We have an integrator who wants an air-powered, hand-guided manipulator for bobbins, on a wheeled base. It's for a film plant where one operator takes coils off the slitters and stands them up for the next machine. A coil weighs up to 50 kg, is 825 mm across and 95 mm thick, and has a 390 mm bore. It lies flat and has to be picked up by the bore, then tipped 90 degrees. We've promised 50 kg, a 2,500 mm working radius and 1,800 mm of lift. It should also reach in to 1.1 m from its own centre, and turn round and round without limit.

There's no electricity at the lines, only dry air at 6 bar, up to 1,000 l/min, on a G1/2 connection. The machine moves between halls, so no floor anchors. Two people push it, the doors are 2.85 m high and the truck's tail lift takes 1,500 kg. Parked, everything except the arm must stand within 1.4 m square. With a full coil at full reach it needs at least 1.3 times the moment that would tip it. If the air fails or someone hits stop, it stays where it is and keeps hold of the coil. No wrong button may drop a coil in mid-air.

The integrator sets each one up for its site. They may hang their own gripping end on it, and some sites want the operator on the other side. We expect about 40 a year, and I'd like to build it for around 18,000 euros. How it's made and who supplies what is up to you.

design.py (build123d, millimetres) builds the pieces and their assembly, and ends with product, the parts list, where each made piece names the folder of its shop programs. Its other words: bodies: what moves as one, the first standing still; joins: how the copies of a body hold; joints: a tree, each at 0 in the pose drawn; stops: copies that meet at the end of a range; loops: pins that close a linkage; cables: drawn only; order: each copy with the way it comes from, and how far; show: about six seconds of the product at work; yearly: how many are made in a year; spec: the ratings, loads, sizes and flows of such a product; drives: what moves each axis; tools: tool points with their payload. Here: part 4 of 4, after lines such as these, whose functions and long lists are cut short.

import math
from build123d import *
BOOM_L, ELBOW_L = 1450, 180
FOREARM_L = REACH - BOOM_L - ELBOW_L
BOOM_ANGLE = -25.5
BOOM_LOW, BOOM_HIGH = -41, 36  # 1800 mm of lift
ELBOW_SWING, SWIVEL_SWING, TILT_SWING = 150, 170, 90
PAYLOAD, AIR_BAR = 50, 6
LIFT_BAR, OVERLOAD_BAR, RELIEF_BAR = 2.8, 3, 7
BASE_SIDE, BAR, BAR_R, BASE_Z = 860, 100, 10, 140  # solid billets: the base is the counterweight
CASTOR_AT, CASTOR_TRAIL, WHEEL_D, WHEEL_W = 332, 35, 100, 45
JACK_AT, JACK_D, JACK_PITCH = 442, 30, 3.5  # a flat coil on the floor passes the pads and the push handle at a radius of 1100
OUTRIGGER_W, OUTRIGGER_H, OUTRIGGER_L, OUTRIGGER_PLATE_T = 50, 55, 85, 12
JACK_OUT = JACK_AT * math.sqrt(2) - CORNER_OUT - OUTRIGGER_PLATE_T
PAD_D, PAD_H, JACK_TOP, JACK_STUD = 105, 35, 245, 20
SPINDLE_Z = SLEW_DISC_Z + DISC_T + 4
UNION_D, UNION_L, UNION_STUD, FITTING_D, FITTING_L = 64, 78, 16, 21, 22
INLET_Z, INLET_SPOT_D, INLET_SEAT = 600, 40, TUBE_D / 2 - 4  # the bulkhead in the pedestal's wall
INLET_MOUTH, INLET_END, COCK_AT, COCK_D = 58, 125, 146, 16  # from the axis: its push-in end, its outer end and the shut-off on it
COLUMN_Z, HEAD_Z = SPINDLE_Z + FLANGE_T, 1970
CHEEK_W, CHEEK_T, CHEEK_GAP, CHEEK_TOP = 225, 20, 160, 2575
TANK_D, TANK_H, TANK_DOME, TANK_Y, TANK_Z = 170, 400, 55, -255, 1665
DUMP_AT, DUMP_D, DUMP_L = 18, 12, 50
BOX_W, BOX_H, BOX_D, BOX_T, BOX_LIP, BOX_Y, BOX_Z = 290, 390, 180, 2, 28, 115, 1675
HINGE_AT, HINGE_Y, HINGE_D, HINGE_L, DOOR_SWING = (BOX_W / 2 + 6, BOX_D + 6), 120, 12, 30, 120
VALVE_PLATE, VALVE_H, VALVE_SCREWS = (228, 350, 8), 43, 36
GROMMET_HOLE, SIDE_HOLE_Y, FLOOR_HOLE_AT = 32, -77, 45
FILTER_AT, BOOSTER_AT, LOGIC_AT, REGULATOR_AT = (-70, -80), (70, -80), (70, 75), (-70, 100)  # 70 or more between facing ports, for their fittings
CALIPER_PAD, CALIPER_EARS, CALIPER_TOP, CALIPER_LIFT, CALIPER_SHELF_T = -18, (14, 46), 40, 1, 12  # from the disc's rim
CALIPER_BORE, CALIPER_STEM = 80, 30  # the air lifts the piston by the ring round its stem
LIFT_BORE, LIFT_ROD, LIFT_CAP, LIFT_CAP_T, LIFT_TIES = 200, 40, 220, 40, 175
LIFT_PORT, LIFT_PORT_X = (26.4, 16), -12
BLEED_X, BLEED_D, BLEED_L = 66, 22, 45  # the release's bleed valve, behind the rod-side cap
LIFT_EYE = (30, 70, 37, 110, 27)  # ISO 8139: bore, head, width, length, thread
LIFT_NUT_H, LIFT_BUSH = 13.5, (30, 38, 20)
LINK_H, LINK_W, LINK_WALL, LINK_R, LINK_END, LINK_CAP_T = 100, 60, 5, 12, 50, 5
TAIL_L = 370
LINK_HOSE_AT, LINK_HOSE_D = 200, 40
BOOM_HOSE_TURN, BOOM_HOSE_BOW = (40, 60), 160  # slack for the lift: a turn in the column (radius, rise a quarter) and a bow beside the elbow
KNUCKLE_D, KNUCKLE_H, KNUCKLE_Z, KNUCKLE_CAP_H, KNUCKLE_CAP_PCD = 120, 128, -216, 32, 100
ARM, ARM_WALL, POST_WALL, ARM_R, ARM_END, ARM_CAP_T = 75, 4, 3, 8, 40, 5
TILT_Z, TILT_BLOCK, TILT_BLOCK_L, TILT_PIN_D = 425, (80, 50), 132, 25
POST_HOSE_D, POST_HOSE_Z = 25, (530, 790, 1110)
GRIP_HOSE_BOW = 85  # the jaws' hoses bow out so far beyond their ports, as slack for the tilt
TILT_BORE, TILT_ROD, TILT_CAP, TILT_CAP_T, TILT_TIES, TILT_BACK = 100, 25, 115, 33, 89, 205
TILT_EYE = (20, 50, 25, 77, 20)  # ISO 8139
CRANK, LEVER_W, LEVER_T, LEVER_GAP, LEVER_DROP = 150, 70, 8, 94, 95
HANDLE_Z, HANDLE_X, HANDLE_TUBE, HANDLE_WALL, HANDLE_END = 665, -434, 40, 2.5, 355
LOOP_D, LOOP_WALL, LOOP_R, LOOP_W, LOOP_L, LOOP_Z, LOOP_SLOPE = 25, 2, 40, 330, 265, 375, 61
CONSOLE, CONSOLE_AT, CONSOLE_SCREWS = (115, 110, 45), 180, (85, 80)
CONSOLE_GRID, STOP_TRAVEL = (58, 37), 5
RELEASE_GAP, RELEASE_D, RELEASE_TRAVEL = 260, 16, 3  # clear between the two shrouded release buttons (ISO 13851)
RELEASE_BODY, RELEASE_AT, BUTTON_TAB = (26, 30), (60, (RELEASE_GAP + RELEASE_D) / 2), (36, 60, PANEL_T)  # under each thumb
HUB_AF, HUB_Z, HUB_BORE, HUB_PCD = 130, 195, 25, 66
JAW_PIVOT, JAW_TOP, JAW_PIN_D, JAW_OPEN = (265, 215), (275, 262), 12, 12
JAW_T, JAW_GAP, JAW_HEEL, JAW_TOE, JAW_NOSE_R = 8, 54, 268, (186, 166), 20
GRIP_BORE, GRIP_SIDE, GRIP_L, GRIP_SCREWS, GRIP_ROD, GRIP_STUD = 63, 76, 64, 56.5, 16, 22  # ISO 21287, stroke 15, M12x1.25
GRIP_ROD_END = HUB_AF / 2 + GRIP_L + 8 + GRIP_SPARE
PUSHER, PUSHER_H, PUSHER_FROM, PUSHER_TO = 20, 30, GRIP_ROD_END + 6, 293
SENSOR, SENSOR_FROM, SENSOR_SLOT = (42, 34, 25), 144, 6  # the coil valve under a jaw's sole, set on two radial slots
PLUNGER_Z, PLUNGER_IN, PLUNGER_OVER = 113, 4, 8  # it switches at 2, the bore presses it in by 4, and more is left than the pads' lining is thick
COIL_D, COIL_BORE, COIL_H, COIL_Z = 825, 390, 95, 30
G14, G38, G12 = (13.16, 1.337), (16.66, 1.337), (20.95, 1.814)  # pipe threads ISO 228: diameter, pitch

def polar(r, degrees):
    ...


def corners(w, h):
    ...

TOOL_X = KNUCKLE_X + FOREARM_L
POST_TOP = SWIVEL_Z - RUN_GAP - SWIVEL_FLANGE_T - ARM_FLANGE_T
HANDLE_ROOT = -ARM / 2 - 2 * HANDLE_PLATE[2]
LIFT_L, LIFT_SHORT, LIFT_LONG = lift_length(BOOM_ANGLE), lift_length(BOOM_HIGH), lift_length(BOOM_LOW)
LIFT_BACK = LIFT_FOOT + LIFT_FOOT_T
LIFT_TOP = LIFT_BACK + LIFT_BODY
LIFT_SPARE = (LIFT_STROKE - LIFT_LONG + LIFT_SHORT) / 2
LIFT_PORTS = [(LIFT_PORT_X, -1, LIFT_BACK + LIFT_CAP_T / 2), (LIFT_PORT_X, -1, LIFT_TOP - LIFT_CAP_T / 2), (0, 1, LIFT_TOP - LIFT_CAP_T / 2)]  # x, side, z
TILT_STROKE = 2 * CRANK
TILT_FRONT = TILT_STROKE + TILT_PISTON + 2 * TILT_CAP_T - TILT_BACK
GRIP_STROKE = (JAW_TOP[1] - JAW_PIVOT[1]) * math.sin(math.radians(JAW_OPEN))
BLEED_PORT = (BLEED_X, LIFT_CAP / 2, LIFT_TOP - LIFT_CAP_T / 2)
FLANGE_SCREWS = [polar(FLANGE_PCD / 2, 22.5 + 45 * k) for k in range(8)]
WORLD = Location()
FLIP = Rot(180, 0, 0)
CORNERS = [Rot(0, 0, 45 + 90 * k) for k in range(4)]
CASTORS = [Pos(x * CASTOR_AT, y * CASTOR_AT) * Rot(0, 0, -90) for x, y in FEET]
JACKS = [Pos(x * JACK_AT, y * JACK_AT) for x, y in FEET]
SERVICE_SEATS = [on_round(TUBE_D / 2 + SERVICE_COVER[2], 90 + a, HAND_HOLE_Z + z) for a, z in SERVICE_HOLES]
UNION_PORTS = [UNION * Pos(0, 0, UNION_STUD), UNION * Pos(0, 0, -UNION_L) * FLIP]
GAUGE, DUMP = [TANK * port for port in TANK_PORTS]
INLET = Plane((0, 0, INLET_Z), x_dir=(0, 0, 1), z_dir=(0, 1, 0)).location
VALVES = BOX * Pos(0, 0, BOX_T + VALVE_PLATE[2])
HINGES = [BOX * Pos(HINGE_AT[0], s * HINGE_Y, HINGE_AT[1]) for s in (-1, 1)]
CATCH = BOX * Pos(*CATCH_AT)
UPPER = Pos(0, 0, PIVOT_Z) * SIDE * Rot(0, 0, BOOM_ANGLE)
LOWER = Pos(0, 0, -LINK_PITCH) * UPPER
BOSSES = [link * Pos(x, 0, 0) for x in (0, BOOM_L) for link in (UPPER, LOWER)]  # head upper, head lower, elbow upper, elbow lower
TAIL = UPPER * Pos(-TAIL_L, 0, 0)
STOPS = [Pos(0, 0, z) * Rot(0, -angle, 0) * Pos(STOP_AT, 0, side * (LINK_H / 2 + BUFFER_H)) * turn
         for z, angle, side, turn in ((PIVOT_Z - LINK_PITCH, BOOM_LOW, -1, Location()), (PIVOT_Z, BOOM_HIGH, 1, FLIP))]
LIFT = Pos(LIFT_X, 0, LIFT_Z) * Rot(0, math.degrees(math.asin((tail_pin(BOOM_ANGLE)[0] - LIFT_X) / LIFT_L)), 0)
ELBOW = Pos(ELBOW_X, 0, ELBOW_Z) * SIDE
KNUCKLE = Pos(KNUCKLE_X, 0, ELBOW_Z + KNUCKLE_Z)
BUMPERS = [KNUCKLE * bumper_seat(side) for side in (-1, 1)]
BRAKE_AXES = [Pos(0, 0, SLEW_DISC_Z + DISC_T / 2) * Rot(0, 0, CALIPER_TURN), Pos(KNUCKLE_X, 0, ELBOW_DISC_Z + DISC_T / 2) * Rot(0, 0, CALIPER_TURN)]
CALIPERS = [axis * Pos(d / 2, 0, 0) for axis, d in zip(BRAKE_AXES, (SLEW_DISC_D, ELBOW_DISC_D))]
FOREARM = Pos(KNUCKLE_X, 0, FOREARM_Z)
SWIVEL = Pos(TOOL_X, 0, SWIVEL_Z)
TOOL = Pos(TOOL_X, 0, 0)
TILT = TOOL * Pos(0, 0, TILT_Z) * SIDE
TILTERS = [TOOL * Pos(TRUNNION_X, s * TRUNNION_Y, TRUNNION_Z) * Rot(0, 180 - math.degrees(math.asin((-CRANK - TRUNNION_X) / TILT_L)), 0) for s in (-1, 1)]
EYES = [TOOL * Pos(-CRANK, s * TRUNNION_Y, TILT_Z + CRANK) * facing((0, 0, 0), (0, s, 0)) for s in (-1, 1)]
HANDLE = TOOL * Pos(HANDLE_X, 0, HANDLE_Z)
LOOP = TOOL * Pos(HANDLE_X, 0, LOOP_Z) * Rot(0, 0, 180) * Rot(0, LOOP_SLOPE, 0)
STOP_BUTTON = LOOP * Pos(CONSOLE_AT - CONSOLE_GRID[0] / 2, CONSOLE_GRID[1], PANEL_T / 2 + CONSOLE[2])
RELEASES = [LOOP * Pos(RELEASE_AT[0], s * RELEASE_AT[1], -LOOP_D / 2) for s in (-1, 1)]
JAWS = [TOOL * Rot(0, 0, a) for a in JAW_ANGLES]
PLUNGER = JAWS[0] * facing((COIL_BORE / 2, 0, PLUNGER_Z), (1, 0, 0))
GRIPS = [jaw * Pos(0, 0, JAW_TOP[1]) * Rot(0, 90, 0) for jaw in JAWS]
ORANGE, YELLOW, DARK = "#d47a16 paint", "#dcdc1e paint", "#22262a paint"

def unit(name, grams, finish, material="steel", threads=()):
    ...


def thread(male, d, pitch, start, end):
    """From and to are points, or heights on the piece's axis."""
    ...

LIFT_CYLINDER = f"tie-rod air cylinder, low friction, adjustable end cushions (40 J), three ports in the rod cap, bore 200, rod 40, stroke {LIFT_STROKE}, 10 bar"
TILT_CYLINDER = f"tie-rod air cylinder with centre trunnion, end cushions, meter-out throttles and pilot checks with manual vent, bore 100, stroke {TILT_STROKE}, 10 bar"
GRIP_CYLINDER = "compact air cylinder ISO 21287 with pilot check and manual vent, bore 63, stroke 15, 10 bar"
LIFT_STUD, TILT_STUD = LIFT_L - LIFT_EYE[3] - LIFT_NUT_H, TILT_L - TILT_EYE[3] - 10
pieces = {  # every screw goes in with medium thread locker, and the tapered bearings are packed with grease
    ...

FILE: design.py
    "Lift barrel": unit(LIFT_CYLINDER, 19500, "aluminium", "aluminium",
                        [*[thread(False, 12, 1.75, (x, y, LIFT_BACK), (x, y, LIFT_BACK + 24)) for x, y in corners(LIFT_TIES, LIFT_TIES)],
                         *[thread(False, LIFT_PORT[0], 1.814, (x, s * LIFT_CAP / 2, z), (x, s * (LIFT_CAP / 2 - LIFT_PORT[1]), z)) for x, s, z in LIFT_PORTS],
                         thread(False, *G14, BLEED_PORT, (BLEED_X, BLEED_PORT[1] - 12, BLEED_PORT[2]))]),
    "Lift rod": unit(LIFT_CYLINDER, 8500, "chrome", threads=[thread(True, LIFT_EYE[4], 2, LIFT_STUD, LIFT_STUD + 54)]),
    "Lift rod nut": unit("thin nut ISO 8675 M27x2", 90, "blackened steel", threads=[thread(False, LIFT_EYE[4], 2, 0, LIFT_NUT_H)]),
    "Lift rod eye": unit("rod end with spherical bearing ISO 8139 M27x2, bore 30", 1150, "zinc steel", threads=[thread(False, LIFT_EYE[4], 2, -LIFT_EYE[3], 45 - LIFT_EYE[3])]),
    "Silencer": unit("flat sintered silencer G3/4", 50, "blackened steel", threads=[thread(True, LIFT_PORT[0], 1.814, 0, -12)]),
    "Relief valve": unit(f"safety valve G3/4, sealed at {RELIEF_BAR} bar, shut again above 5.5, 2000 l/min", 160, "blackened steel", threads=[thread(True, LIFT_PORT[0], 1.814, 0, -12)]),
    "Lock valve": unit("pilot-operated blocking valve G3/4 with flow fuse, 0.5 mm sensing port and manual lowering, 10 bar", 320, "aluminium", "aluminium",
                       [thread(True, LIFT_PORT[0], 1.814, 0, -12)]),
    "Bleed valve": unit("pilot-operated 2/2 valve G1/4, normally shut, with a fixed orifice of 2.5 mm and silencer, 10 bar", 70, "aluminium", "aluminium", [thread(True, *G14, 0, -9)]),
    "Tilt barrel": unit(TILT_CYLINDER, 3900, "aluminium", "aluminium"),
    "Trunnion": unit(TILT_CYLINDER, 1300, DARK),
    "Tilt rod": unit(TILT_CYLINDER, 2200, "chrome", threads=[thread(True, TILT_EYE[4], 1.5, TILT_STUD, TILT_STUD + 40)]),
    "Tilt rod eye": unit("rod end with spherical bearing ISO 8139 M20x1.5, bore 20", 400, "zinc steel", threads=[thread(False, TILT_EYE[4], 1.5, -TILT_EYE[3], 34 - TILT_EYE[3])]),
    "Eye bolt": unit("shoulder screw ISO 7379 20 x 110, M16", 370, "blackened steel", threads=[thread(True, 16, 2, -LEVER_GAP - 2 * LEVER_T, -LEVER_GAP - 2 * LEVER_T - 22)]),
    "Jaw bolt": unit("shoulder screw ISO 7379 12 x 70, M10", 85, "blackened steel", threads=[thread(True, 10, 1.5, -JAW_GAP - 2 * JAW_T, -JAW_GAP - 2 * JAW_T - 16)]),
    "Grip barrel": unit(GRIP_CYLINDER, 650, "#303034 anodised aluminium", "aluminium"),
    "Grip rod": unit(GRIP_CYLINDER, 240, "chrome", threads=[thread(True, 12, 1.25, GRIP_ROD_END, GRIP_ROD_END + GRIP_STUD)]),
    "Coil": {**unit("coil of film strip 825 x 95 on a bore of 390", 1000 * PAYLOAD, "#c4c0f0 clear plastic", "PET"), "prop": True},
}
pieces["Jack screw"]["threads"] = [thread(True, JACK_D, JACK_PITCH, PAD_H, JACK_TOP), thread(True, 16, 2, PAD_H - JACK_STUD, PAD_H - 4)]
pieces["Jaw pusher"]["threads"] = [thread(False, 12, 1.25, (PUSHER_FROM, 0, 0), (PUSHER_FROM + 20, 0, 0))]
pieces["Outrigger"]["threads"] = [thread(False, JACK_D, JACK_PITCH, (JACK_OUT, 0, -OUTRIGGER_H / 2), (JACK_OUT, 0, OUTRIGGER_H / 2))]


# ======== Bodies, joins and joints
X, Y, Z = (1, 0, 0), (0, 1, 0), (0, 0, 1)
BACK_X, FRONT, BELOW = (-1, 0, 0), (0, -1, 0), (0, 0, -1)


def some(name, *numbers):
    return [f"{name}-{n}" for n in numbers]


def run(name, last, first=1):
    return some(name, *range(first, last + 1))


def each(n, *names):
    return [f"{name}-{n}" for name in names]


def point(place, *xyz):
    return tuple(round(v, 3) for v in (place * Pos(*(xyz or (0, 0, 0)))).position)


def way(place, *xyz):
    return tuple(round(v, 5) for v in (Location((0, 0, 0), place.orientation) * Pos(Vector(*xyz).normalized())).position)


def joined(how, first, others):
    return [[first, other, how] for other in others]


def paired(how, firsts, seconds):
    return [[a, b, how] for a, b in zip(firsts, seconds)]

def pin_ends(k):
    """The caps and screws of the k-th pin."""
    return some("Pin cap", 2 * k - 1, 2 * k) + some("Pin screw", 2 * k - 1, 2 * k)


BARS = ["Base bar-2", "Rear bar-1", "Base bar-3", "Base bar-1"]  # right, rear, left, front
COLUMN_FITTINGS = [*each(1, "Column plate", "Shelf", "Shelf gusset", "Slew brake shelf"), *run("Tank bracket", 2), *run("Box rail", 2)]
VALVE_COPIES = each(1, "Filter regulator", "Booster", "Logic block", "Balance regulator")
POST_FITTINGS = ["Arm flange-3", *each(1, "Tilt block", "Tilt mount", "Accessory plate", "Handle pad", "Spare pad")]

bodies = {
    "base": ["Deck slab-1"],
    "column": [*each(1, "Slew spindle", "Slew spacer", "Slew locknut", "Union rotor", "Union fitting", "Column tube", "Caliper", "Tank", "Tank gauge", "Dump cock"),
               *each(1, "Box shell", "Box roof", "Box floor", "Catch block", "Valve plate", "Overload valve", "Head plate", "Shelf pin"),
               "Back grommet-1", *run("Box grommet", 2), *COLUMN_FITTINGS, *VALVE_COPIES, *run("Slew cone", 2), *run("Shelf lug", 2), *run("Caliper screw", 2), *run("Tank screw", 4), *run("Hinge pin", 2),
               *run("Box screw", 4), *run("Valve screw", 8), *run("Head screw", 4), *run("Cheek", 2), *run("Head spacer", 3), *run("Spacer screw", 6), *run("Stop bar", 2), *run("Buffer", 2),
               *run("Boom inner ring", 4), *run("Distance tube", 2), *run("Head ring", 4), *run("Head pin", 2), *pin_ends(1), *pin_ends(2), *pin_ends(6)],
    "shut-off": ["Shut-off lever-1"],
    "dump": ["Dump lever-1"],
    "door": ["Box door-1", *run("Hinge cap", 2)],
    "door catch": ["Catch wing-1"],
    "slew brake": ["Caliper piston-1"],
    "upper link": ["Upper link-1", "Tail pin-1", *run("Link cap", 2), *run("Tail plate", 2), *some("Link boss", 1, 3), *some("Boom outer ring", 1, 2, 5, 6), *some("Boom circlip", 1, 2, 5, 6),
                   *run("Tail ring", 2), *pin_ends(5)],
    "lower link": ["Lower link-1", *some("Link cap", 3, 4), *some("Link boss", 2, 4), *some("Boom outer ring", 3, 4, 7, 8), *some("Boom circlip", 3, 4, 7, 8), *run("Link grommet", 2)],
    "lift barrel": [*each(1, "Lift barrel", "Cylinder foot", "Silencer", "Relief valve", "Lock valve", "Bleed valve"), *run("Cylinder lug", 2), *run("Cylinder bush", 2), *run("Cylinder screw", 4)],
    "lift rod": each(1, "Lift rod", "Lift rod nut", "Lift rod eye"),
    "elbow": [*each(1, "Elbow housing", "Front elbow plate", "Rear elbow plate", "Elbow tie", "Elbow brake shelf", "Elbow seal", "Elbow cap", "Cap grommet"), *run("Tie screw", 2), *run("Elbow cup", 2),
              *run("Elbow cap screw", 4), "Caliper-2", *some("Caliper screw", 3, 4), *run("Boom inner ring", 8, 5), *some("Distance tube", 3, 4), *run("Elbow ring", 4), *run("Elbow pin", 2),
              "Stop block-1", *run("Elbow bumper", 2), *run("Bumper screw", 2), *run("Elbow circlip", 2), *pin_ends(3), *pin_ends(4)],
    "elbow brake": ["Caliper piston-2"],
    "forearm": [*each(1, "Forearm tube", "Elbow spindle", "Elbow locknut", "Elbow dog", "Swivel seal", "Elbow disc", "Swivel housing"), *run("Elbow cone", 2), *run("Forearm cap", 2), *run("Arm flange", 2),
                *run("Flange dowel", 3), *run("Forearm screw", 6), *run("Swivel screw", 6), *run("Swivel cup", 2)],
    "post": [*each(1, "Post tube", "Swivel spindle", "Swivel stop pin", "Swivel locknut", "Handle plate", "Handle arm", "Handle drop", "Handle loop", "Handle panel", "Console"), *POST_FITTINGS,
             "Edge bush-1", "Handle grommet-1", *run("Post grommet", 3), *run("Swivel cone", 2), *some("Flange dowel", 4, 5), *run("Post screw", 6), *run("Tilt bush", 2), *run("Bracket screw", 10), *run("Trunnion bracket", 4),
             *run("Trunnion bush", 4), *run("Handle screw", 4), *run("Console screw", 4), *run("Button tab", 2), *run("Release valve", 2), *run("Release screw", 2)],
    "stop": ["Stop button-1"],
    **{f"release {n}": [f"Release button-{n}"] for n in (1, 2)},
    "coil plunger": ["Coil plunger-1"],
    "gripper": [*each(1, "Lever plate", "Tilt pin", "Gripper hub", "Spider", "Coil"), *run("Tilt lever", 4), *pin_ends(7), *run("Eye ring", 4), *run("Eye bolt", 2), *run("Eye nut", 2),
                *run("Hub screw", 3), *run("Spider screw", 3), *run("Pivot block", 3), *run("Block screw", 6), *run("Jaw bush", 6), *run("Grip barrel", 3), *run("Grip screw", 12)],
}

joins = [
    # A MAG single-bevel butt weld, laid all round before anything else stands on the column
    ["Column tube-1", "Slew spindle-1", "weld"],
    # MAG fillet and flare welds
    *[[f"Corner block-{k + 1}", BARS[(k + step) % 4], "weld"] for k in range(4) for step in (0, 1)],
    *joined("weld", "Ballast slab-1", BARS), *joined("weld", "Deck slab-1", BARS), *joined("weld", "Ballast slab-2", ["Ballast slab-1", "Deck slab-1"]),
    *paired("weld", run("Outrigger", 4), run("Outrigger plate", 4)),
    *joined("weld", "Pedestal tube-1", ["Foot plate-1", "Pedestal flange-1", *run("Strut", 4)]), *joined("weld", "Foot plate-1", run("Strut", 4)),
    *joined("weld", "Column tube-1", COLUMN_FITTINGS), *joined("weld", "Shelf-1", ["Shelf gusset-1", *run("Shelf lug", 2)]),
    *joined("weld", "Head plate-1", run("Cheek", 2)), *joined("weld", "Cheek-1", run("Stop bar", 2)), *joined("weld", "Cheek-2", run("Stop bar", 2)),
    *joined("weld", "Cylinder foot-1", run("Cylinder lug", 2)),
    *joined("weld", "Upper link-1", ["Link boss-3", *run("Link cap", 2), *run("Tail plate", 2)]), *joined("weld", "Link boss-1", run("Tail plate", 2)),
    *joined("weld", "Lower link-1", [*some("Link boss", 2, 4), *some("Link cap", 3, 4)]),
    *joined("weld", "Elbow housing-1", each(1, "Front elbow plate", "Rear elbow plate", "Elbow brake shelf")), ["Elbow brake shelf-1", "Rear elbow plate-1", "weld"],
    *joined("weld", "Stop block-1", each(1, "Front elbow plate", "Rear elbow plate")),
    *joined("weld", "Forearm tube-1", [*run("Arm flange", 2), *run("Forearm cap", 2)]),
    *joined("weld", "Post tube-1", POST_FITTINGS), *joined("weld", "Lever plate-1", run("Tilt lever", 4)),
    *[[f"Jaw plate-{n}", f"Jaw sole-{(n + 1) // 2}", "weld"] for n in range(1, 7)],
    # TIG welds on thin walls
    *joined("weld", "Box shell-1", [*each(1, "Box roof", "Box floor"), *run("Hinge pin", 2)]), ["Catch block-1", "Box floor-1", "weld"], *joined("weld", "Box door-1", run("Hinge cap", 2)),
    *joined("weld", "Push handle-1", run("Leg plug", 2)),
    *joined("weld", "Handle arm-1", each(1, "Handle plate", "Handle drop")), *joined("weld", "Handle loop-1", [*each(1, "Handle drop", "Handle panel"), *run("Button tab", 2)]),
    # Bearings, bushes, seals and pins
    *joined("press", "Slew housing-1", [*run("Slew cup", 2), "Slew seal-1"]), *joined("press", "Elbow housing-1", [*run("Elbow cup", 2), "Elbow seal-1"]),
    *joined("press", "Slew spindle-1", run("Slew cone", 2)), *joined("press", "Elbow spindle-1", [*run("Elbow cone", 2), "Elbow dog-1", "Flange dowel-1"]),
    *joined("press", "Swivel housing-1", [*run("Swivel cup", 2), "Swivel seal-1", *some("Flange dowel", 2, 3)]),
    *joined("press", "Swivel spindle-1", [*run("Swivel cone", 2), "Swivel stop pin-1", *some("Flange dowel", 4, 5)]),
    *[[f"Boom outer ring-{n}", f"Link boss-{(n + 1) // 2}", "press"] for n in range(1, 9)],
    *paired("press", run("Cylinder bush", 2), some("Cylinder lug", 1, 2)), *joined("press", "Tilt block-1", run("Tilt bush", 2)),
    *paired("press", run("Trunnion bush", 4), run("Trunnion bracket", 4)), *[[f"Jaw bush-{n}", f"Pivot block-{(n + 1) // 2}", "press"] for n in range(1, 7)],
    *paired("press", run("Handwheel pin", 4), run("Jack screw", 4)), ["Edge bush-1", "Handle drop-1", "press"],
    # Circlips and grommets
    *[[f"Boom circlip-{n}", f"Link boss-{(n + 1) // 2}", "snap"] for n in range(1, 9)], *joined("snap", "Elbow housing-1", run("Elbow circlip", 2)),
    *paired("snap", [*run("Box grommet", 2), "Back grommet-1"], each(1, "Box shell", "Box floor", "Box shell")),
    *joined("snap", "Lower link-1", run("Link grommet", 2)), *joined("snap", "Post tube-1", [*run("Post grommet", 3), "Handle grommet-1"]), ["Cap grommet-1", "Elbow cap-1", "snap"],
]


def hinge(name, on, moves, at, axis, **more):
    return {"name": name, "type": "hinge", "on": on, "moves": moves, "at": at, "axis": axis, **more}


def slide(name, on, moves, place, span, **more):
    return {"name": name, "type": "slide", "on": on, "moves": moves, "at": point(place), "axis": way(place, *Z), "range": span, **more}


LIFT_RANGE = [BOOM_LOW - BOOM_ANGLE, BOOM_HIGH - BOOM_ANGLE]
RAISED = {"lift": -BOOM_ANGLE}
joints = [  # slew, elbow and swivel are swung by hand; springs in the calipers park the first two, and keep the arm folded for travel
    hinge("slew", "base", "column", (0, 0, SPINDLE_Z), Z, holds_by=["Caliper piston-1", "Slew disc-1"], after={**RAISED, "slew brake": CALIPER_LIFT}),
    hinge("lift", "column", "upper link", point(UPPER), FRONT, range=LIFT_RANGE),  # with this gripper the floor takes the lowest 300 mm
    hinge("lower link", "column", "lower link", point(LOWER), FRONT),
    hinge("level", "upper link", "elbow", point(ELBOW), FRONT),
    hinge("lift cylinder", "column", "lift barrel", point(LIFT), FRONT),
    slide("lift stroke", "lift barrel", "lift rod", LIFT, [LIFT_SHORT - LIFT_L - LIFT_SPARE, LIFT_LONG - LIFT_L + LIFT_SPARE]),
    hinge("elbow", "elbow", "forearm", point(KNUCKLE), Z, range=[-ELBOW_SWING, ELBOW_SWING], holds_by=["Caliper piston-2", "Elbow disc-1"], after={**RAISED, "elbow brake": CALIPER_LIFT}),
    hinge("swivel", "forearm", "post", point(SWIVEL), Z, range=[-SWIVEL_SWING, SWIVEL_SWING], holds_by="hand"),
    hinge("tilt", "post", "gripper", point(TILT), FRONT, range=[0, TILT_SWING], after=RAISED),
    # Air lifts each piston against its spring; the caliper then floats on its own pins until the far pad is free too
    slide("slew brake", "column", "slew brake", CALIPERS[0] * Pos(CALIPER_PAD, 0, 0), [0, CALIPER_LIFT]),
    slide("elbow brake", "elbow", "elbow brake", CALIPERS[1] * Pos(CALIPER_PAD, 0, 0), [0, CALIPER_LIFT]),
    hinge("shut-off", "base", "shut-off", point(INLET, 0, 0, COCK_AT), Z, range=[0, 90], holds_by=each(1, "Shut-off valve", "Shut-off lever")),
    hinge("dump", "column", "dump", point(DUMP, 0, 0, DUMP_AT), BELOW, range=[0, 90], holds_by=each(1, "Dump cock", "Dump lever")),
    hinge("door catch", "column", "door catch", point(CATCH), Y, range=[0, 90], holds_by=each(1, "Catch block", "Catch wing")),
    hinge("door", "column", "door", point(HINGES[0]), Z, range=[0, DOOR_SWING], holds_by="hand", after={"door catch": 90}),
    slide("stop", "post", "stop", STOP_BUTTON * FLIP, [0, STOP_TRAVEL], holds_by=each(1, "Console", "Stop button")),
    *[slide(f"release {n}", "post", f"release {n}", release * Pos(0, 0, RELEASE_BODY[1]) * FLIP, [0, RELEASE_TRAVEL], holds_by="hand") for n, release in enumerate(RELEASES, 1)],
]
loops = [
    {"between": ["lower link", "elbow"], "at": point(BOSSES[3]), "axis": FRONT},
    {"between": ["lift rod", "upper link"], "at": point(TAIL), "axis": FRONT},
]
# The cylinder's cushions take the boom's 25 J over the last 25 mm of its stroke. The boom then lands on a buffer, 5 mm before the piston would bottom.
stops = [
    *[{"joint": "lift", "at": at, "between": pair} for at, pair in zip(LIFT_RANGE, (["Lower link-1", "Buffer-1"], ["Upper link-1", "Buffer-2"]))],
    *[{"joint": "elbow", "at": s * ELBOW_SWING, "between": ["Elbow dog-1", f"Elbow bumper-{n}"]} for n, s in ((1, -1), (2, 1))],
    *[{"joint": "swivel", "at": s * SWIVEL_SWING, "between": ["Swivel stop pin-1", "Swivel housing-1"]} for s in (-1, 1)],
]


def air_force(bore, rod=0, bar=AIR_BAR):
    return bar / 10 * math.pi / 4 * (bore**2 - rod**2)


def drive(joint, by, peak, speed, efficiency=0.9, **more):
    return {"joint": joint, "by": by, "rated": round(efficiency * peak), "peak": round(peak), "speed": speed, **more}


drives = [
    # The air balances arm and load, and the hand guides them; the torque is with the boom level, and falls with the cosine as the load's does
    drive("lift", each(1, "Lift barrel", "Lift rod"), air_force(LIFT_BORE, LIFT_ROD, LIFT_BAR) * TAIL_L / 1000, 20, 0.98, brake=True),
    # Both tilt cylinders, on their shortest lever, are listed under the first
    drive("tilt", each(1, "Tilt barrel", "Tilt rod"), 2 * air_force(TILT_BORE, TILT_ROD) * CRANK / 1000, 25, brake=True),
    *[drive(name, each(n, "Caliper", "Caliper piston"), air_force(CALIPER_BORE, CALIPER_STEM), 10) for n, name in ((1, "slew brake"), (2, "elbow brake"))],
]

for n, tilter in enumerate(TILTERS, 1):
    bodies[f"tilt barrel {n}"] = each(n, "Tilt barrel", "Trunnion")
    bodies[f"tilt rod {n}"] = each(n, "Tilt rod", "Tilt rod nut", "Tilt rod eye")
    joints += [hinge(f"trunnion {n}", "post", f"tilt barrel {n}", point(tilter), FRONT), slide(f"tilt stroke {n}", f"tilt barrel {n}", f"tilt rod {n}", tilter, [0, TILT_STROKE])]
    loops.append({"between": [f"tilt rod {n}", "gripper"], "at": point(EYES[n - 1]), "axis": FRONT})

for n, (jaw, grip) in enumerate(zip(JAWS, GRIPS), 1):
    bodies[f"jaw {n}"] = [f"Jaw sole-{n}", *[copy for name in ("Jaw plate", "Grip pad", "Jaw bolt", "Jaw nut") for copy in some(name, 2 * n - 1, 2 * n)]]
    bodies[f"grip rod {n}"] = each(n, "Grip rod", "Grip rod nut", "Jaw pusher")
    joints += [hinge(f"jaw {n}", "gripper", f"jaw {n}", point(jaw, JAW_PIVOT[0], 0, JAW_PIVOT[1]), way(jaw, *Y), range=[0, JAW_OPEN]),  # 6 degrees wider without a coil
               slide(f"grip stroke {n}", "gripper", f"grip rod {n}", grip, [0, GRIP_STROKE])]
    loops.append({"type": "slot", "between": [f"grip rod {n}", f"jaw {n}"], "at": point(jaw, JAW_TOP[0], 0, JAW_TOP[1]), "axis": way(jaw, *Y), "along": Z})
    drives.append(drive(f"jaw {n}", each(n, "Grip barrel", "Grip rod"), air_force(GRIP_BORE, GRIP_ROD) * (JAW_TOP[1] - JAW_PIVOT[1]) / 1000, 12, brake=True))

bodies["jaw 1"] += ["Coil valve-1", *run("Coil valve screw", 2)]
joints.append(slide("coil plunger", "jaw 1", "coil plunger", PLUNGER, [-PLUNGER_OVER, PLUNGER_IN], holds_by="load", after={"jaw 1": JAW_OPEN}))

JACK_RANGE = [0, round(360 / JACK_PITCH * (BASE_Z + BAR / 2 - OUTRIGGER_H / 2 - PAD_H))]  # from the floor up; 27 mm more reach into a dip
# The handwheels seat the jacks and a spanner levels the base, before the arm takes a load. It travels empty, with the elbow folded and the brakes on.
for n, (castor, jack) in enumerate(zip(CASTORS, JACKS), 1):
    bodies[f"castor {n}"], bodies[f"wheel {n}"] = [f"Castor fork-{n}"], [f"Castor wheel-{n}"]
    bodies[f"jack {n}"] = each(n, "Jack screw", "Jack pad", "Handwheel", "Handwheel pin")  # the pad's dish stands still on its own ball
    joints += [hinge(f"castor {n}", "base", f"castor {n}", point(castor, 0, 0, 116), Z),
               hinge(f"wheel {n}", f"castor {n}", f"wheel {n}", point(castor, CASTOR_TRAIL, 0, WHEEL_D / 2), way(castor, *Y)),
               {**hinge(f"jack {n}", "base", f"jack {n}", point(jack), Z, range=JACK_RANGE), "type": "screw", "pitch": JACK_PITCH}]


# ======== Air lines
# One supply, dry air at 6 bar and up to 1000 l/min, comes in at the pedestal; the machine has no electrics.
#   supply: lockable shut-off > bulkhead > 12 mm > rotary union > 12 mm > filter regulator > check valve > tank, booster and logic block > 10 x 7.5 mm > console
#   signals: six cores of 3 mm in one sheath: ready and set-down to the console; run, brakes, load pilot and release from it
#   run: supply-loss valve, which senses by a 6 mm hose from ahead of the check valve > ready core > stop button > run. Either of the two vents it.
#       In the console it opens the tilt's feed and feeds the release buttons; its core works the lock, the brakes and the regulators' feed.
#   lift: empty regulator or load pilot > shuttle > booster, with the overload valve in its outlet > 16 mm > lock valve > rod side, unthrottled,
#       so that a hand guides it at 0.5 m/s; the other side breathes through the silencer
#   load: grip pressure > coil valve, open only while the bore presses its plunger > 4 mm > load knob on the console > load pilot.
#       Jaws that miss the bore, or a coil that slips, leave the arm at its empty balance; the knob trims for any coil up to the payload.
#   release: both buttons within 0.5 s > 4 mm > two-hand block > release core. The lock valve shuts, and a 4 mm pilot opens the bleed valve:
#       a coil in the air sinks at 0.1 m/s (0.2 at most), and its weight keeps the pressure up. Letting go of a button stops it.
#   set-down: lock valve's sensing port > 6 mm > comparator, which shuts the bleed 0.1 bar over the empty pressure. A hanging coil of 10 kg or more
#       at once drives the pressure up again. Only if it stays down for 0.5 s in the shut cylinder does the coil stand: the timer then blocks
#       the load pilot, opens the lock valve, and lets the jaws open by the set-down core, 1 to 3 s after the buttons.
#   lock: run, and no release under way > 6 mm pilot, which holds the lock valve open. Its flow fuse shuts at 0.7 m/s if the lift hose bursts.
#   overload: the overload valve limits the pull, and the shut lock valve cuts it off from the cylinder. The cap's safety valve only guards the
#       cylinder: neither the supply nor a stopped descent opens it, and it shuts again at twice the pressure that the payload keeps up.
#   brakes: run and the brake selector > logic block > 6 mm > calipers, whose springs hold 190 N m (slew) and 150 N m (elbow) without air
#   tilt: tilt feed, open only with run > tilt selector > 8 mm > both cylinders, 550 l/min for 3.6 s. Without run both hoses vent, and the pilot checks shut.
#   grip: grip selector > 6 mm > three cylinders; it alone is fed from the tank without run
#   stop: the button, the shut-off or a lost supply drops run. Lift and tilt lock, the brakes close, release is barred and the regulators are cut off.
#       The tank goes on feeding the shut jaws, and the lock valve's manual lowering sets the coil down.
#   lock-out: lock the shut-off, lower the arm by the lock valve, and lock the dump cock open. It empties tank, booster, logic block and console,
#       which the tank's gauge shows; the pilot checks of tilt and jaws have their own manual vents.
# The inlet hose is fed down the spindle and plugged into the union at the hand hole; a turn of slack in the column lets the union come out with it.
# The other hoses end in push-in fittings too, and are drawn to their ports without them
def via(body, place, xyz, heading):
    return [body, point(place, *xyz), way(place, *heading)]


def hose(d, *through):
    return {"d": d, "finish": "black plastic", "through": list(through)}


def out_of_box(start, slot):
    """From a valve's top, over and back through the hole in the box and the column's wall."""
    middle = [(a + b) / 2 for a, b in zip(start, slot)]
    return [via("column", VALVES, (*start, VALVE_H), Z), via("column", VALVES, (*middle, VALVE_H + math.dist(start, slot) / 2), (slot[0] - start[0], slot[1] - start[1], 0)),
            via("column", VALVES, (*slot, VALVE_H), BELOW), via("column", VALVES, (*slot, -55), BELOW)]


def up_the_boom(x, lane):
    """Up the column in a turn of slack, through the head and the lower link, and out beside the elbow."""
    r, rise = BOOM_HOSE_TURN[0] - x, BOOM_HOSE_TURN[1]
    turn = [via("column", WORLD, (*polar(r, -20 - 90 * k), BOX_Z + 55 + rise * k), (*polar(r, -110 - 90 * k), rise / (math.pi / 2))) for k in range(3)]
    return [*turn, via("column", WORLD, (x - 25, 30, HEAD_Z + 20), Z), via("column", WORLD, (x + 35, 58, HEAD_Z + 125 + lane), X),
            via("lower link", LOWER, (LINK_HOSE_AT - 65, lane, -62), X), via("lower link", LOWER, (LINK_HOSE_AT, lane, -LINK_W / 2 + 2), (1, 0, 1.1)),
            via("lower link", LOWER, (LINK_HOSE_AT + 70, lane, 5), X), via("lower link", LOWER, (BOOM_L - LINK_HOSE_AT - 70, lane, 5), X),
            via("lower link", LOWER, (BOOM_L - LINK_HOSE_AT, lane, -LINK_W / 2 + 2), (1, 0, -1.1)), via("lower link", LOWER, (BOOM_L - 90, lane + 10, -BOOM_HOSE_BOW), (1, 0.3, -0.4))]


def from_console(y, lane):
    """From the console up the handle's tubes to the post's wall; lane is the offset toward the outside of the mitre."""
    down, bend = LOOP_Z - HANDLE_Z, 38 + lane / 2
    return [via("post", LOOP, (CONSOLE_AT - CONSOLE[0] / 2, y, 22 + lane), BACK_X), via("post", HANDLE, (-38 - lane / 2, -y, down - 72 + lane), (1, 0, 0.55)),
            via("post", HANDLE, (-lane, -y, down - 15), Z), via("post", HANDLE, (-lane - 2, -y, -bend), Z), via("post", HANDLE, (bend, -y, lane + 2), X),
            via("post", TOOL, (HANDLE_ROOT - 10, -y, HANDLE_Z + lane), X), via("post", TOOL, (-ARM / 2 + 5, -y, HANDLE_Z + lane), X)]


def to_the_console(y):
    """Over the elbow's cap, down both spindles and the post, and along the handle; y is the offset from their axes."""
    top = KNUCKLE_H + KNUCKLE_CAP_H
    return [via("elbow", KNUCKLE, (-120, BOOM_HOSE_BOW + y, KNUCKLE_H + 25), (1, -0.6, 0.6)), via("elbow", KNUCKLE, (-32, 32 + y, top + 48), (1, -1, 0)),
            via("elbow", KNUCKLE, (0, y, top + 3), BELOW), via("forearm", FOREARM, (0, y, 45), BELOW), via("forearm", FOREARM, (45, y, 0), X),
            via("forearm", FOREARM, (FOREARM_L - 45, y, 0), X), via("forearm", FOREARM, (FOREARM_L, y, -45), BELOW), via("post", TOOL, (0, y, POST_TOP - 20), BELOW),
            via("post", TOOL, (10, y, HANDLE_Z + 42), BELOW), *backward(from_console(-y, 0))]


def backward(points):
    return [[body, at, tuple(-v for v in heading)] for body, at, heading in reversed(points)]


SLOTS = [polar(14, 270 + 72 * k) for k in range(5)]  # in the back grommet: inlet, elbow brake, tool supply, signals, tank
FEED_HOSE = hose(12, via("base", INLET, (0, 0, INLET_MOUTH), BELOW), via("base", WORLD, (0, -5, INLET_Z + INLET_MOUTH), Z), via("base", UNION_PORTS[1], (0, 0, FITTING_L), BELOW))
SLACK = [via("column", WORLD, (*polar(r, 90 * k), BOX_Z - 100 - 55 * k), (*polar(r, 90 * k + 90), -35)) for k, r in enumerate((25, 42, 48, 48, 42, 25), 1)]
INLET_HOSE = hose(12, *out_of_box((FILTER_AT[0] - 28, FILTER_AT[1]), SLOTS[0]), via("column", WORLD, (0, 20, BOX_Z - 70), BELOW), *SLACK,
                  via("column", WORLD, (0, 0, COLUMN_Z + 40), BELOW), via("column", UNION_PORTS[0], (0, 0, FITTING_L), BELOW))
TANK_HOSE = hose(12, *out_of_box((FILTER_AT[0] + 28, FILTER_AT[1]), SLOTS[4]), via("column", WORLD, (0, -60, TANK_Z), FRONT), via("column", WORLD, (0, TANK_Y + TANK_D / 2 + 12, TANK_Z), FRONT))
LOCK_Y, LOCK_Z, PILOT_Y = LIFT_CAP / 2, LIFT_TOP - LIFT_CAP_T / 2, SIDE_HOLE_Y + 7.5
LIFT_HOSE = hose(16, *[via("column", VALVES, (x, BOOSTER_AT[1], VALVE_H / 2), X) for x in (BOOSTER_AT[0] + 35, BOX_W / 2 + 20)],
                 *[via("lift barrel", LIFT, (0, LOCK_Y + 115, LOCK_Z - drop), Z) for drop in (130, 55)], via("lift barrel", LIFT, (0, LOCK_Y + 60, LOCK_Z), FRONT))
LOCK_HOSES = [  # the pilot, and the cylinder's pressure back to the comparator
    hose(6, via("column", VALVES, (LOGIC_AT[0] + 23, LOGIC_AT[1] - 45, z), FRONT), via("column", VALVES, (BOX_W / 2 - 30, PILOT_Y + 22, z), FRONT),
         *[via("column", VALVES, (BOX_W / 2 + x, PILOT_Y, z), X) for x in (-8, 20)], via("lift barrel", LIFT, (45, LOCK_Y + out + 32, LOCK_Z - 130), Z),
         via("lift barrel", LIFT, (44, LOCK_Y + out, LOCK_Z - 27), Z), via("lift barrel", LIFT, (17, LOCK_Y + out, LOCK_Z), BACK_X))
    for z, out in ((VALVE_H / 2 + 3.5, 46), (VALVE_H / 2 - 3.5, 26))]
BLEED_HOSE = hose(4, via("column", VALVES, (LOGIC_AT[0] + 23, LOGIC_AT[1] - 45, 12), FRONT), via("column", VALVES, (BOX_W / 2 - 30, PILOT_Y + 18, 12), FRONT),
                  *[via("column", VALVES, (BOX_W / 2 + x, PILOT_Y - 4, 12), X) for x in (-8, 20)],
                  *[via("lift barrel", LIFT, (BLEED_X, LOCK_Y + BLEED_L - 15, LOCK_Z - drop), Z) for drop in (130, BLEED_D / 2)])
SUPPLY_HOSE = hose(10, *out_of_box((LOGIC_AT[0] + 20, LOGIC_AT[1] - 25), SLOTS[2]), *up_the_boom(8, -9.5), *to_the_console(-6))
SIGNAL_HOSE = hose(12, *out_of_box((LOGIC_AT[0] - 20, LOGIC_AT[1] + 25), SLOTS[3]), *up_the_boom(-4, 2), *to_the_console(5.5))
BRAKE_HOSES = [
    hose(6, via("column", VALVES, (LOGIC_AT[0] - 20, LOGIC_AT[1] - 45, 35), FRONT), via("column", VALVES, (22, -40, 35), FRONT), via("column", VALVES, (0, -150, 35), FRONT),
         via("column", VALVES, (0, -BOX_H / 2 - 20, 35), FRONT), via("column", CALIPERS[0], (CALIPER_PAD, 0, CALIPER_TOP + 76), BELOW)),
    hose(6, *out_of_box((LOGIC_AT[0] - 20, LOGIC_AT[1] - 25), SLOTS[1]), *up_the_boom(-15, 11.5), via("elbow", CALIPERS[1], (CALIPER_PAD + 15, 30, CALIPER_TOP + 106), (-0.5, -1, 0)),
         via("elbow", CALIPERS[1], (CALIPER_PAD, 0, CALIPER_TOP + 76), BELOW)),
]
BOX_HOSES = [hose(d, via("column", VALVES, (*start, VALVE_H / 2), first), via("column", VALVES, (*end, VALVE_H / 2), last)) for d, start, first, end, last in (
    (12, (FILTER_AT[0] + 35, FILTER_AT[1]), X, (BOOSTER_AT[0] - 35, BOOSTER_AT[1]), X),  # supply to the booster
    (10, (BOOSTER_AT[0] + 9, BOOSTER_AT[1] + 30), Y, (LOGIC_AT[0] + 9, LOGIC_AT[1] - 45), Y),  # and on to the logic block
    (6, (FILTER_AT[0] - 26, FILTER_AT[1] + 20), Y, (LOGIC_AT[0] - 28, LOGIC_AT[1] - 20), X),  # supply sense
    (6, (LOGIC_AT[0] - 28, REGULATOR_AT[1] + 10), BACK_X, (REGULATOR_AT[0] + 25, REGULATOR_AT[1] + 10), BACK_X),  # to the empty regulator
    (6, (REGULATOR_AT[0] + 25, REGULATOR_AT[1] - 10), X, (LOGIC_AT[0] - 28, REGULATOR_AT[1] - 10), X),  # and back to the shuttle
    (6, (LOGIC_AT[0] - 9, LOGIC_AT[1] - 45), FRONT, (BOOSTER_AT[0] - 9, BOOSTER_AT[1] + 30), FRONT))]  # the booster's pilot

TOOL_HOSES = []
for side, hole_z, port_z, rise in ((-1, POST_HOSE_Z[2], TILT_CAP_T / 2 - TILT_BACK, 24), (1, POST_HOSE_Z[1], TILT_FRONT - TILT_CAP_T / 2, -6)):
    TOOL_HOSES += [
        hose(8, *from_console(4.5 * side, 10.5), via("post", TOOL, (-4, -12 * side, HANDLE_Z + 45), Z), via("post", TOOL, (-6, -10 * side, hole_z - 32), Z),
             via("post", TOOL, (-ARM / 2, 0, hole_z), BACK_X), via("post", TOOL, (-100, -5, hole_z + rise / 2), BACK_X), via("tilt barrel 2", TILTERS[1], (-22, -TILT_CAP / 2, port_z), Y)),
        hose(8, via("tilt barrel 2", TILTERS[1], (15, -TILT_CAP / 2, port_z), FRONT), via("tilt barrel 1", TILTERS[0], (15, TILT_CAP / 2, port_z), FRONT))]
GRIP_PORTS = HUB_AF / 2 + 25, HUB_AF / 2 + 55  # to open, to grip
for y, port_r in zip((-4, 4), GRIP_PORTS):
    TOOL_HOSES.append(hose(6, *from_console(-y, -9.5), via("post", TOOL, (-6, y, HANDLE_Z - 38), BELOW), via("post", TOOL, (-8, y, POST_HOSE_Z[0] + 27), BELOW),
                           via("post", TOOL, (-ARM / 2, y, POST_HOSE_Z[0] - 2), BACK_X), via("post", TOOL, (-port_r - GRIP_HOSE_BOW, 2 * y, TILT_Z + 15), BELOW),
                           via("gripper", JAWS[0], (port_r, -y, JAW_TOP[1] + GRIP_SIDE / 2), BELOW)))
    TOOL_HOSES += [hose(6, via("gripper", a, (port_r, -GRIP_SIDE / 2, JAW_TOP[1]), FRONT), via("gripper", a * Rot(0, 0, -60), (port_r + 8, 0, JAW_TOP[1]), FRONT),
                        via("gripper", b, (port_r, GRIP_SIDE / 2, JAW_TOP[1]), FRONT)) for a, b in zip(JAWS, JAWS[1:])]
COIL_HOSES = [  # grip pressure to the coil valve, and its signal back to the console
    hose(4, via("gripper", JAWS[0], (GRIP_PORTS[1], GRIP_SIDE / 2, JAW_TOP[1] - 20), Y), via("gripper", JAWS[0], (112, 56, HUB_Z + 25), BELOW),
         via("gripper", JAWS[0], (104, 52, HUB_Z - 35), BELOW), via("jaw 1", JAWS[0], (SENSOR_FROM, 5, PLUNGER_Z), X)),
    hose(4, *from_console(13, 0), via("post", TOOL, (4, -13, HANDLE_Z - 38), BELOW), via("post", TOOL, (-4, 0, POST_HOSE_Z[0] + 36), BELOW),
         via("post", TOOL, (-ARM / 2, 0, POST_HOSE_Z[0] + 4), BACK_X), via("post", TOOL, (-GRIP_PORTS[1] - GRIP_HOSE_BOW - 15, 20, TILT_Z + 15), BELOW),
         via("gripper", JAWS[0], (145, -50, JAW_TOP[1] + 30), BELOW), via("gripper", JAWS[0], (104, -52, HUB_Z - 35), BELOW), via("jaw 1", JAWS[0], (SENSOR_FROM, -5, PLUNGER_Z), X))]
RELEASE_HOSES = [  # run to each button, and its signal back
    hose(4, via("post", release, (x, -s * RELEASE_BODY[0] / 2, 10), (0, -s, 0)), via("post", LOOP, (RELEASE_AT[0] + 45, s * (CONSOLE[1] / 2 + 35 + x), 10), (1, -0.2 * s, 0.1)),
         via("post", LOOP, (CONSOLE_AT - 35 + x, s * CONSOLE[1] / 2, 14), (0, -s, 0)))
    for s, release in zip((-1, 1), RELEASES) for x in (-4, 4)]
cables = [FEED_HOSE, INLET_HOSE, TANK_HOSE, LIFT_HOSE, *LOCK_HOSES, BLEED_HOSE, SUPPLY_HOSE, SIGNAL_HOSE, *BRAKE_HOSES, *BOX_HOSES, *TOOL_HOSES, *COIL_HOSES, *RELEASE_HOSES]


# ======== Order of assembly
def put(copies, source=None, travel=60):
    return {"put": [copies] if isinstance(copies, str) else copies, **({"from": source, "travel": travel} if source else {})}


def led_in(copy, *path):
    return {"put": [copy], "path": path}


def built(name, source, travel, *steps):
    """A group that is built aside, and then put in."""
    return [{"group": name, "steps": list(steps)}, put("@" + name, source, travel)]


def sides(name, front, travel=60):
    """A copy from the front and the next one from behind."""
    return [put(f"{name}-{front}", FRONT, travel), put(f"{name}-{front + 1}", Y, travel)]


def pinned(pin, k, travel, *sleeves):
    return [put(pin, FRONT, travel), *sleeves, *sides("Pin cap", 2 * k - 1), *sides("Pin screw", 2 * k - 1)]


def boss_bearings(k):
    return [put(f"Boom circlip-{2 * k - 1}", FRONT), put(each(2 * k - 1, "Boom outer ring", "Boom inner ring"), FRONT), put(f"Distance tube-{k}", Y, 130),
            put(f"Boom circlip-{2 * k}", Y), put(each(2 * k, "Boom outer ring", "Boom inner ring"), Y)]


ALONG, ASTERN = way(UPPER, *X), way(UPPER, *BACK_X)
order = [put("Ballast slab-1"), put("Ballast slab-2", Z), put("Deck slab-1", Z), *[put(bar, source, 150) for bar, source in zip(BARS, (X, Y, BACK_X, FRONT))],
         *[put(f"Corner block-{n}", way(turn, *X), 180) for n, turn in enumerate(CORNERS, 1)]]
for n, turn in enumerate(CORNERS, 1):
    out = way(turn, *X)
    order += [*built(f"outrigger {n}", out, 60, put(f"Outrigger plate-{n}"), put(f"Outrigger-{n}", out)), put(run("Outrigger screw", 4 * n, 4 * n - 3), out, 155),
              put(each(n, "Castor head", "Castor fork", "Castor wheel"), BELOW)]
order += [
    put(run("Castor screw", 4), Z, 130), put(run("Jack screw", 4), Z, 230), put(run("Jack pad", 4), BELOW, 40), put(run("Handwheel", 4), Z), put(run("Handwheel pin", 4), X),
    *built("push handle", Y, 60, put("Push handle-1"), put(run("Leg plug", 2), BELOW, 110)), put(run("Saddle washer", 4), Y), put(run("Push handle screw", 4), Y, 80),
    *built("pedestal", Z, 60, put("Foot plate-1"), put("Pedestal tube-1", Z), put("Pedestal flange-1", Z), *[put(f"Strut-{n}", way(turn, 1, 0, 1), 120) for n, turn in enumerate(CORNERS, 1)]),
    put(run("Foot plate screw", 8), Z),
    *built("slew unit", Z, 180,
           put("Slew housing-1"), put(each(1, "Slew cup", "Slew cone"), Z), put("Slew seal-1", Z), put("Slew disc-1", Z), put(run("Disc screw", 6), Z), put("Grease nipple-1", Y),
           *built("column", Z, 300, put("Slew spindle-1"), put("Column tube-1", Z), put("Column plate-1", Z), put("Shelf-1", BACK_X, 120), put("Shelf gusset-1", BELOW), put(run("Shelf lug", 2), Z),
                  put(run("Tank bracket", 2), FRONT), put(run("Box rail", 2), Y), put("Slew brake shelf-1", way(BRAKE_AXES[0], *X))),
           put(each(2, "Slew cup", "Slew cone"), BELOW), put("Slew spacer-1", BELOW), put("Slew locknut-1", BELOW)),
    *[led_in(f"Slew flange screw-{n}", (0, 0, -50), (6 * x, 6 * y, 0)) for n, (x, y) in enumerate(FLANGE_SCREWS, 1)],
    {"group": "union", "steps": [put(each(1, "Union rotor", "Union body")), put("Union fitting-1", Z, 20), put("Union fitting-2", BELOW, 20)]},
    led_in("@union", (0, 0, -UNION_STUD - FITTING_L - 4), (0, 150, 0)), put("Air inlet-1", Y), put(each(1, "Shut-off valve", "Shut-off lever"), Y, 30),
    put("Service cover-1", Y), *[put(f"Cover screw-{n}", way(seat, *Z), 20) for n, seat in enumerate(SERVICE_SEATS, 1)],
    put(each(1, "Caliper", "Caliper piston"), way(BRAKE_AXES[0], *X), 90), put(run("Caliper screw", 2), Z),
    *built("head", Z, 60, put("Head plate-1"), put("Cheek-1", Z), put(run("Stop bar", 2), Y), put("Cheek-2", Y)),
    put(run("Head screw", 4), Z, 650), *[put(f"Buffer-{n}", way(stop, *Z), 30) for n, stop in enumerate(STOPS, 1)],
    put(run("Head spacer", 3), Z), put(some("Spacer screw", 1, 3, 5), FRONT), put(some("Spacer screw", 2, 4, 6), Y),
    *built("lower link", ALONG, 260, put("Lower link-1"), put(some("Link boss", 2, 4), FRONT, 130), put("Link cap-3", ASTERN), put("Link cap-4", ALONG),
           put(run("Link grommet", 2), Y, 20), *boss_bearings(2), *boss_bearings(4)),
    *pinned("Head pin-2", 2, 220, *sides("Head ring", 3)),
    *built("upper link", ALONG, 700, put("Upper link-1"), put("Link cap-1", ASTERN), put("Link cap-2", ALONG), *sides("Tail plate", 1), put(some("Link boss", 1, 3), FRONT, 130),
           *boss_bearings(1), *boss_bearings(3)),
    *pinned("Head pin-1", 1, 220, *sides("Head ring", 1)),
    *built("elbow", ALONG, 220, put("Elbow housing-1"), put("Front elbow plate-1", FRONT), put("Rear elbow plate-1", Y), put("Stop block-1", BELOW), put("Elbow brake shelf-1", Y),
           *[put(copy, way(bumper, *Z), 35) for n, bumper in enumerate(BUMPERS, 1) for copy in each(n, "Elbow bumper", "Bumper screw")],
           put("Elbow tie-1", BACK_X, 90), *sides("Tie screw", 1), put("Elbow circlip-1", Z), put("Elbow circlip-2", BELOW),
           put(each(2, "Elbow cup", "Elbow cone"), BELOW), put("Elbow seal-1", BELOW),
           *built("elbow spindle", BELOW, 160, put("Elbow spindle-1"), put("Elbow dog-1", Z), put("Flange dowel-1", BELOW)),
           put(each(1, "Elbow cup", "Elbow cone"), Z), put("Elbow locknut-1", Z), put("Elbow cap-1", Z), put(run("Elbow cap screw", 4), Z), put("Cap grommet-1", Z, 20)),
    *pinned("Elbow pin-1", 3, 170, *sides("Elbow ring", 1)), *pinned("Elbow pin-2", 4, 170, *sides("Elbow ring", 3)),
    *built("lift cylinder", BACK_X, 300,
           put(each(1, "Lift barrel", "Lift rod")), put("Lift rod nut-1", way(LIFT, *Z), 70), put("Lift rod eye-1", way(LIFT, *Z), 70), put(each(1, "Silencer", "Relief valve"), FRONT), put(each(1, "Lock valve", "Bleed valve"), Y),
           *built("cylinder foot", way(LIFT, *BELOW), 60, put("Cylinder foot-1"), put(run("Cylinder lug", 2), way(LIFT, *BELOW)), *sides("Cylinder bush", 1)),
           put(run("Cylinder screw", 4), way(LIFT, *BELOW))),
    *pinned("Shelf pin-1", 6, 130), put(run("Tail ring", 2), Z, 100), *pinned("Tail pin-1", 5, 120),
    put("Elbow disc-1", BELOW),
    *built("forearm", BELOW, 60, put("Forearm tube-1"), put("Forearm cap-1", BACK_X), put("Forearm cap-2", X), put("Arm flange-1", Z), put("Arm flange-2", BELOW)),

    put(run("Forearm screw", 6), BELOW, 100), put(each(2, "Caliper", "Caliper piston"), way(BRAKE_AXES[1], *X), 90), put(some("Caliper screw", 3, 4), Z),
    *built("swivel", BELOW, 60, put("Swivel housing-1"), put(some("Flange dowel", 2, 3), Z), put(each(2, "Swivel cup", "Swivel cone"), BELOW), put("Swivel seal-1", BELOW),
           *built("swivel spindle", BELOW, 110, put("Swivel spindle-1"), put("Swivel stop pin-1", Z), put(some("Flange dowel", 4, 5), BELOW)),
           put(each(1, "Swivel cup", "Swivel cone"), Z), put("Swivel locknut-1", Z)),
    put(run("Swivel screw", 6), Z, 100),
    *built("post", BELOW, 60, put("Post tube-1"), put("Arm flange-3", Z), put("Tilt block-1", BELOW), put(each(1, "Tilt mount", "Handle pad"), BACK_X),
           put(each(1, "Accessory plate", "Spare pad"), X), *sides("Tilt bush", 1), put([*run("Post grommet", 3), "Handle grommet-1"], BACK_X, 20)),
    put(run("Post screw", 6), BELOW),
    *built("handle", BACK_X, 60, put("Handle plate-1"), put("Handle arm-1", BACK_X), put("Handle drop-1", BACK_X), put("Handle loop-1", BELOW), put("Handle panel-1", way(LOOP, *BELOW)),
           put(run("Button tab", 2), way(LOOP, *BELOW)), put("Edge bush-1", BELOW, 15), put(each(1, "Console", "Stop button"), way(LOOP, *Z)),
           *[put(each(n, "Release valve", "Release button"), way(LOOP, *Z)) for n in (1, 2)], put([*run("Console screw", 4), *run("Release screw", 2)], way(LOOP, *BELOW))),
    put(run("Handle screw", 4), BACK_X),
]
for n, (tilter, side) in enumerate(zip(TILTERS, (FRONT, Y)), 1):
    rod = way(tilter, *Z)
    order += [*built(f"inner bracket {n}", BACK_X, 60, put(f"Trunnion bracket-{n}"), put(f"Trunnion bush-{n}", side)), put(run("Bracket screw", 3 * n, 3 * n - 2), X, 35),
              *built(f"tilt cylinder {n}", side, 200, put(each(n, "Tilt barrel", "Trunnion", "Tilt rod")), put(f"Tilt rod nut-{n}", rod), put(f"Tilt rod eye-{n}", rod)),
              *built(f"outer bracket {n}", side, 60, put(f"Trunnion bracket-{n + 2}"), put(f"Trunnion bush-{n + 2}", side)), put(some("Bracket screw", 5 + 2 * n, 6 + 2 * n), X)]

gripper_steps = [put("Lever plate-1"), put(run("Tilt lever", 4), Z), put("Gripper hub-1", BELOW), put(run("Hub screw", 3), Z), put("Spider-1", BELOW), put(run("Spider screw", 3), BELOW)]
for n, jaw in enumerate(JAWS, 1):
    out, side, other, pair = way(jaw, *X), way(jaw, *FRONT), way(jaw, *Y), (2 * n - 1, 2 * n)
    gripper_steps += [
        put(each(n, "Grip barrel", "Grip rod"), out), put(run("Grip screw", 4 * n, 4 * n - 3), out, 100), put(f"Grip rod nut-{n}", out),
        *built(f"pivot block {n}", Z, 60, put(f"Pivot block-{n}"), put(f"Jaw bush-{pair[0]}", side), put(f"Jaw bush-{pair[1]}", other)),
        put(some("Block screw", *pair), BELOW), put(f"Jaw pusher-{n}", out),
        *built(f"jaw {n}", BELOW, 180, put(f"Jaw sole-{n}"), put(some("Jaw plate", *pair), Z), put(some("Grip pad", *pair), BELOW)),
        put(some("Jaw bolt", *pair), side, 100), put(some("Jaw nut", *pair), other, 30)]
gripper_steps += [put(each(1, "Coil valve", "Coil plunger"), BELOW), put(run("Coil valve screw", 2), BELOW)]
order += [
    *built("gripper", BELOW, 280, *gripper_steps), *pinned("Tilt pin-1", 7, 380), put(run("Eye ring", 4), BACK_X), *sides("Eye bolt", 1, 150),
    *[led_in(f"Eye nut-{n}", (0, y, 0), (-200, 0, 0)) for n, y in ((1, 25), (2, -25))],
    *built("tank", FRONT, 60, put("Tank-1"), put("Tank gauge-1", way(GAUGE, *Z), 20), put(each(1, "Dump cock", "Dump lever"), way(DUMP, *Z), 20)),
    put(run("Tank screw", 2), Z, 30), put(some("Tank screw", 3, 4), BELOW, 30),
    *built("box", Y, 60, put("Box shell-1"), put("Box roof-1", Z), put("Box floor-1", BELOW), put(run("Hinge pin", 2), BACK_X), put(each(1, "Catch block", "Catch wing"), BELOW),
           put("Box grommet-1", BACK_X, 20), put("Box grommet-2", BELOW, 20)),
    put("Valve plate-1", Y, 200), put(run("Box screw", 4), Y, 220), put("Back grommet-1", Y, 200), put(VALVE_COPIES, Y, 200), put(run("Valve screw", 8), Y, 200), put("Overload valve-1", Y, 150),
    {"group": "door", "steps": [put("Box door-1"), put(run("Hinge cap", 2), Y)]}, led_in("@door", (0, 0, 25), (0, 60, 0)),
    put("Coil-1", BELOW),
]

product = {
    "name": "Pneumatic bobbin manipulator, 50 kg, on a wheeled base",
    "yearly": 40,
    "pieces": pieces,
    "bodies": bodies,
    "joins": joins,
    "joints": joints,
    "loops": loops,
    "stops": stops,
    "drives": drives,
    "tools": [{"on": "Gripper hub-1", "at": (TOOL_X, 0, COIL_Z + COIL_H / 2), "payload_kg": PAYLOAD}],
    "cables": cables,
    "order": order,
    "show": [
        {"move": {"lift": -1.2, "slew brake": CALIPER_LIFT, "elbow brake": CALIPER_LIFT}, "seconds": 0.3},
        {"move": {**{f"jaw {n}": JAW_OPEN for n in (1, 2, 3)}, "coil plunger": PLUNGER_IN, "release 1": RELEASE_TRAVEL, "release 2": RELEASE_TRAVEL}, "seconds": 0.4},
        {"move": {**{f"jaw {n}": 0 for n in (1, 2, 3)}, "coil plunger": 0, "release 1": 0, "release 2": 0}, "seconds": 0.4},
        {"move": {"lift": 45}, "seconds": 1.2},
        {"move": {"slew": -50, "elbow": 60, "swivel": -50}, "seconds": 1.3},
        {"move": {"tilt": TILT_SWING, "lift": 25}, "seconds": 1.2},
        {"move": {"tilt": 0, "slew": 0, "elbow": 0, "swivel": 0}, "seconds": 1.3},
        {"move": {"lift": 0, "slew brake": 0, "elbow brake": 0}, "seconds": 0.6},
    ],
    "spec": {"grams": 1300000, "size": [None, None, CHEEK_TOP], "mates": [["Air inlet-1", "G1/2"]],
             "flows": [{"of": "air", "bar": AIR_BAR, "in": point(INLET, 0, 0, COCK_AT + 47), "out": point(INLET, 0, 0, INLET_MOUTH + 3),
                        "open": {"shut-off": 0}, "shut": {"shut-off": 90}, "bore": 8},
                       {"of": "air", "bar": AIR_BAR, "in": point(UNION_PORTS[1], 0, 0, FITTING_L - 3), "out": point(UNION_PORTS[0], 0, 0, FITTING_L - 3), "bore": 8}]},
}
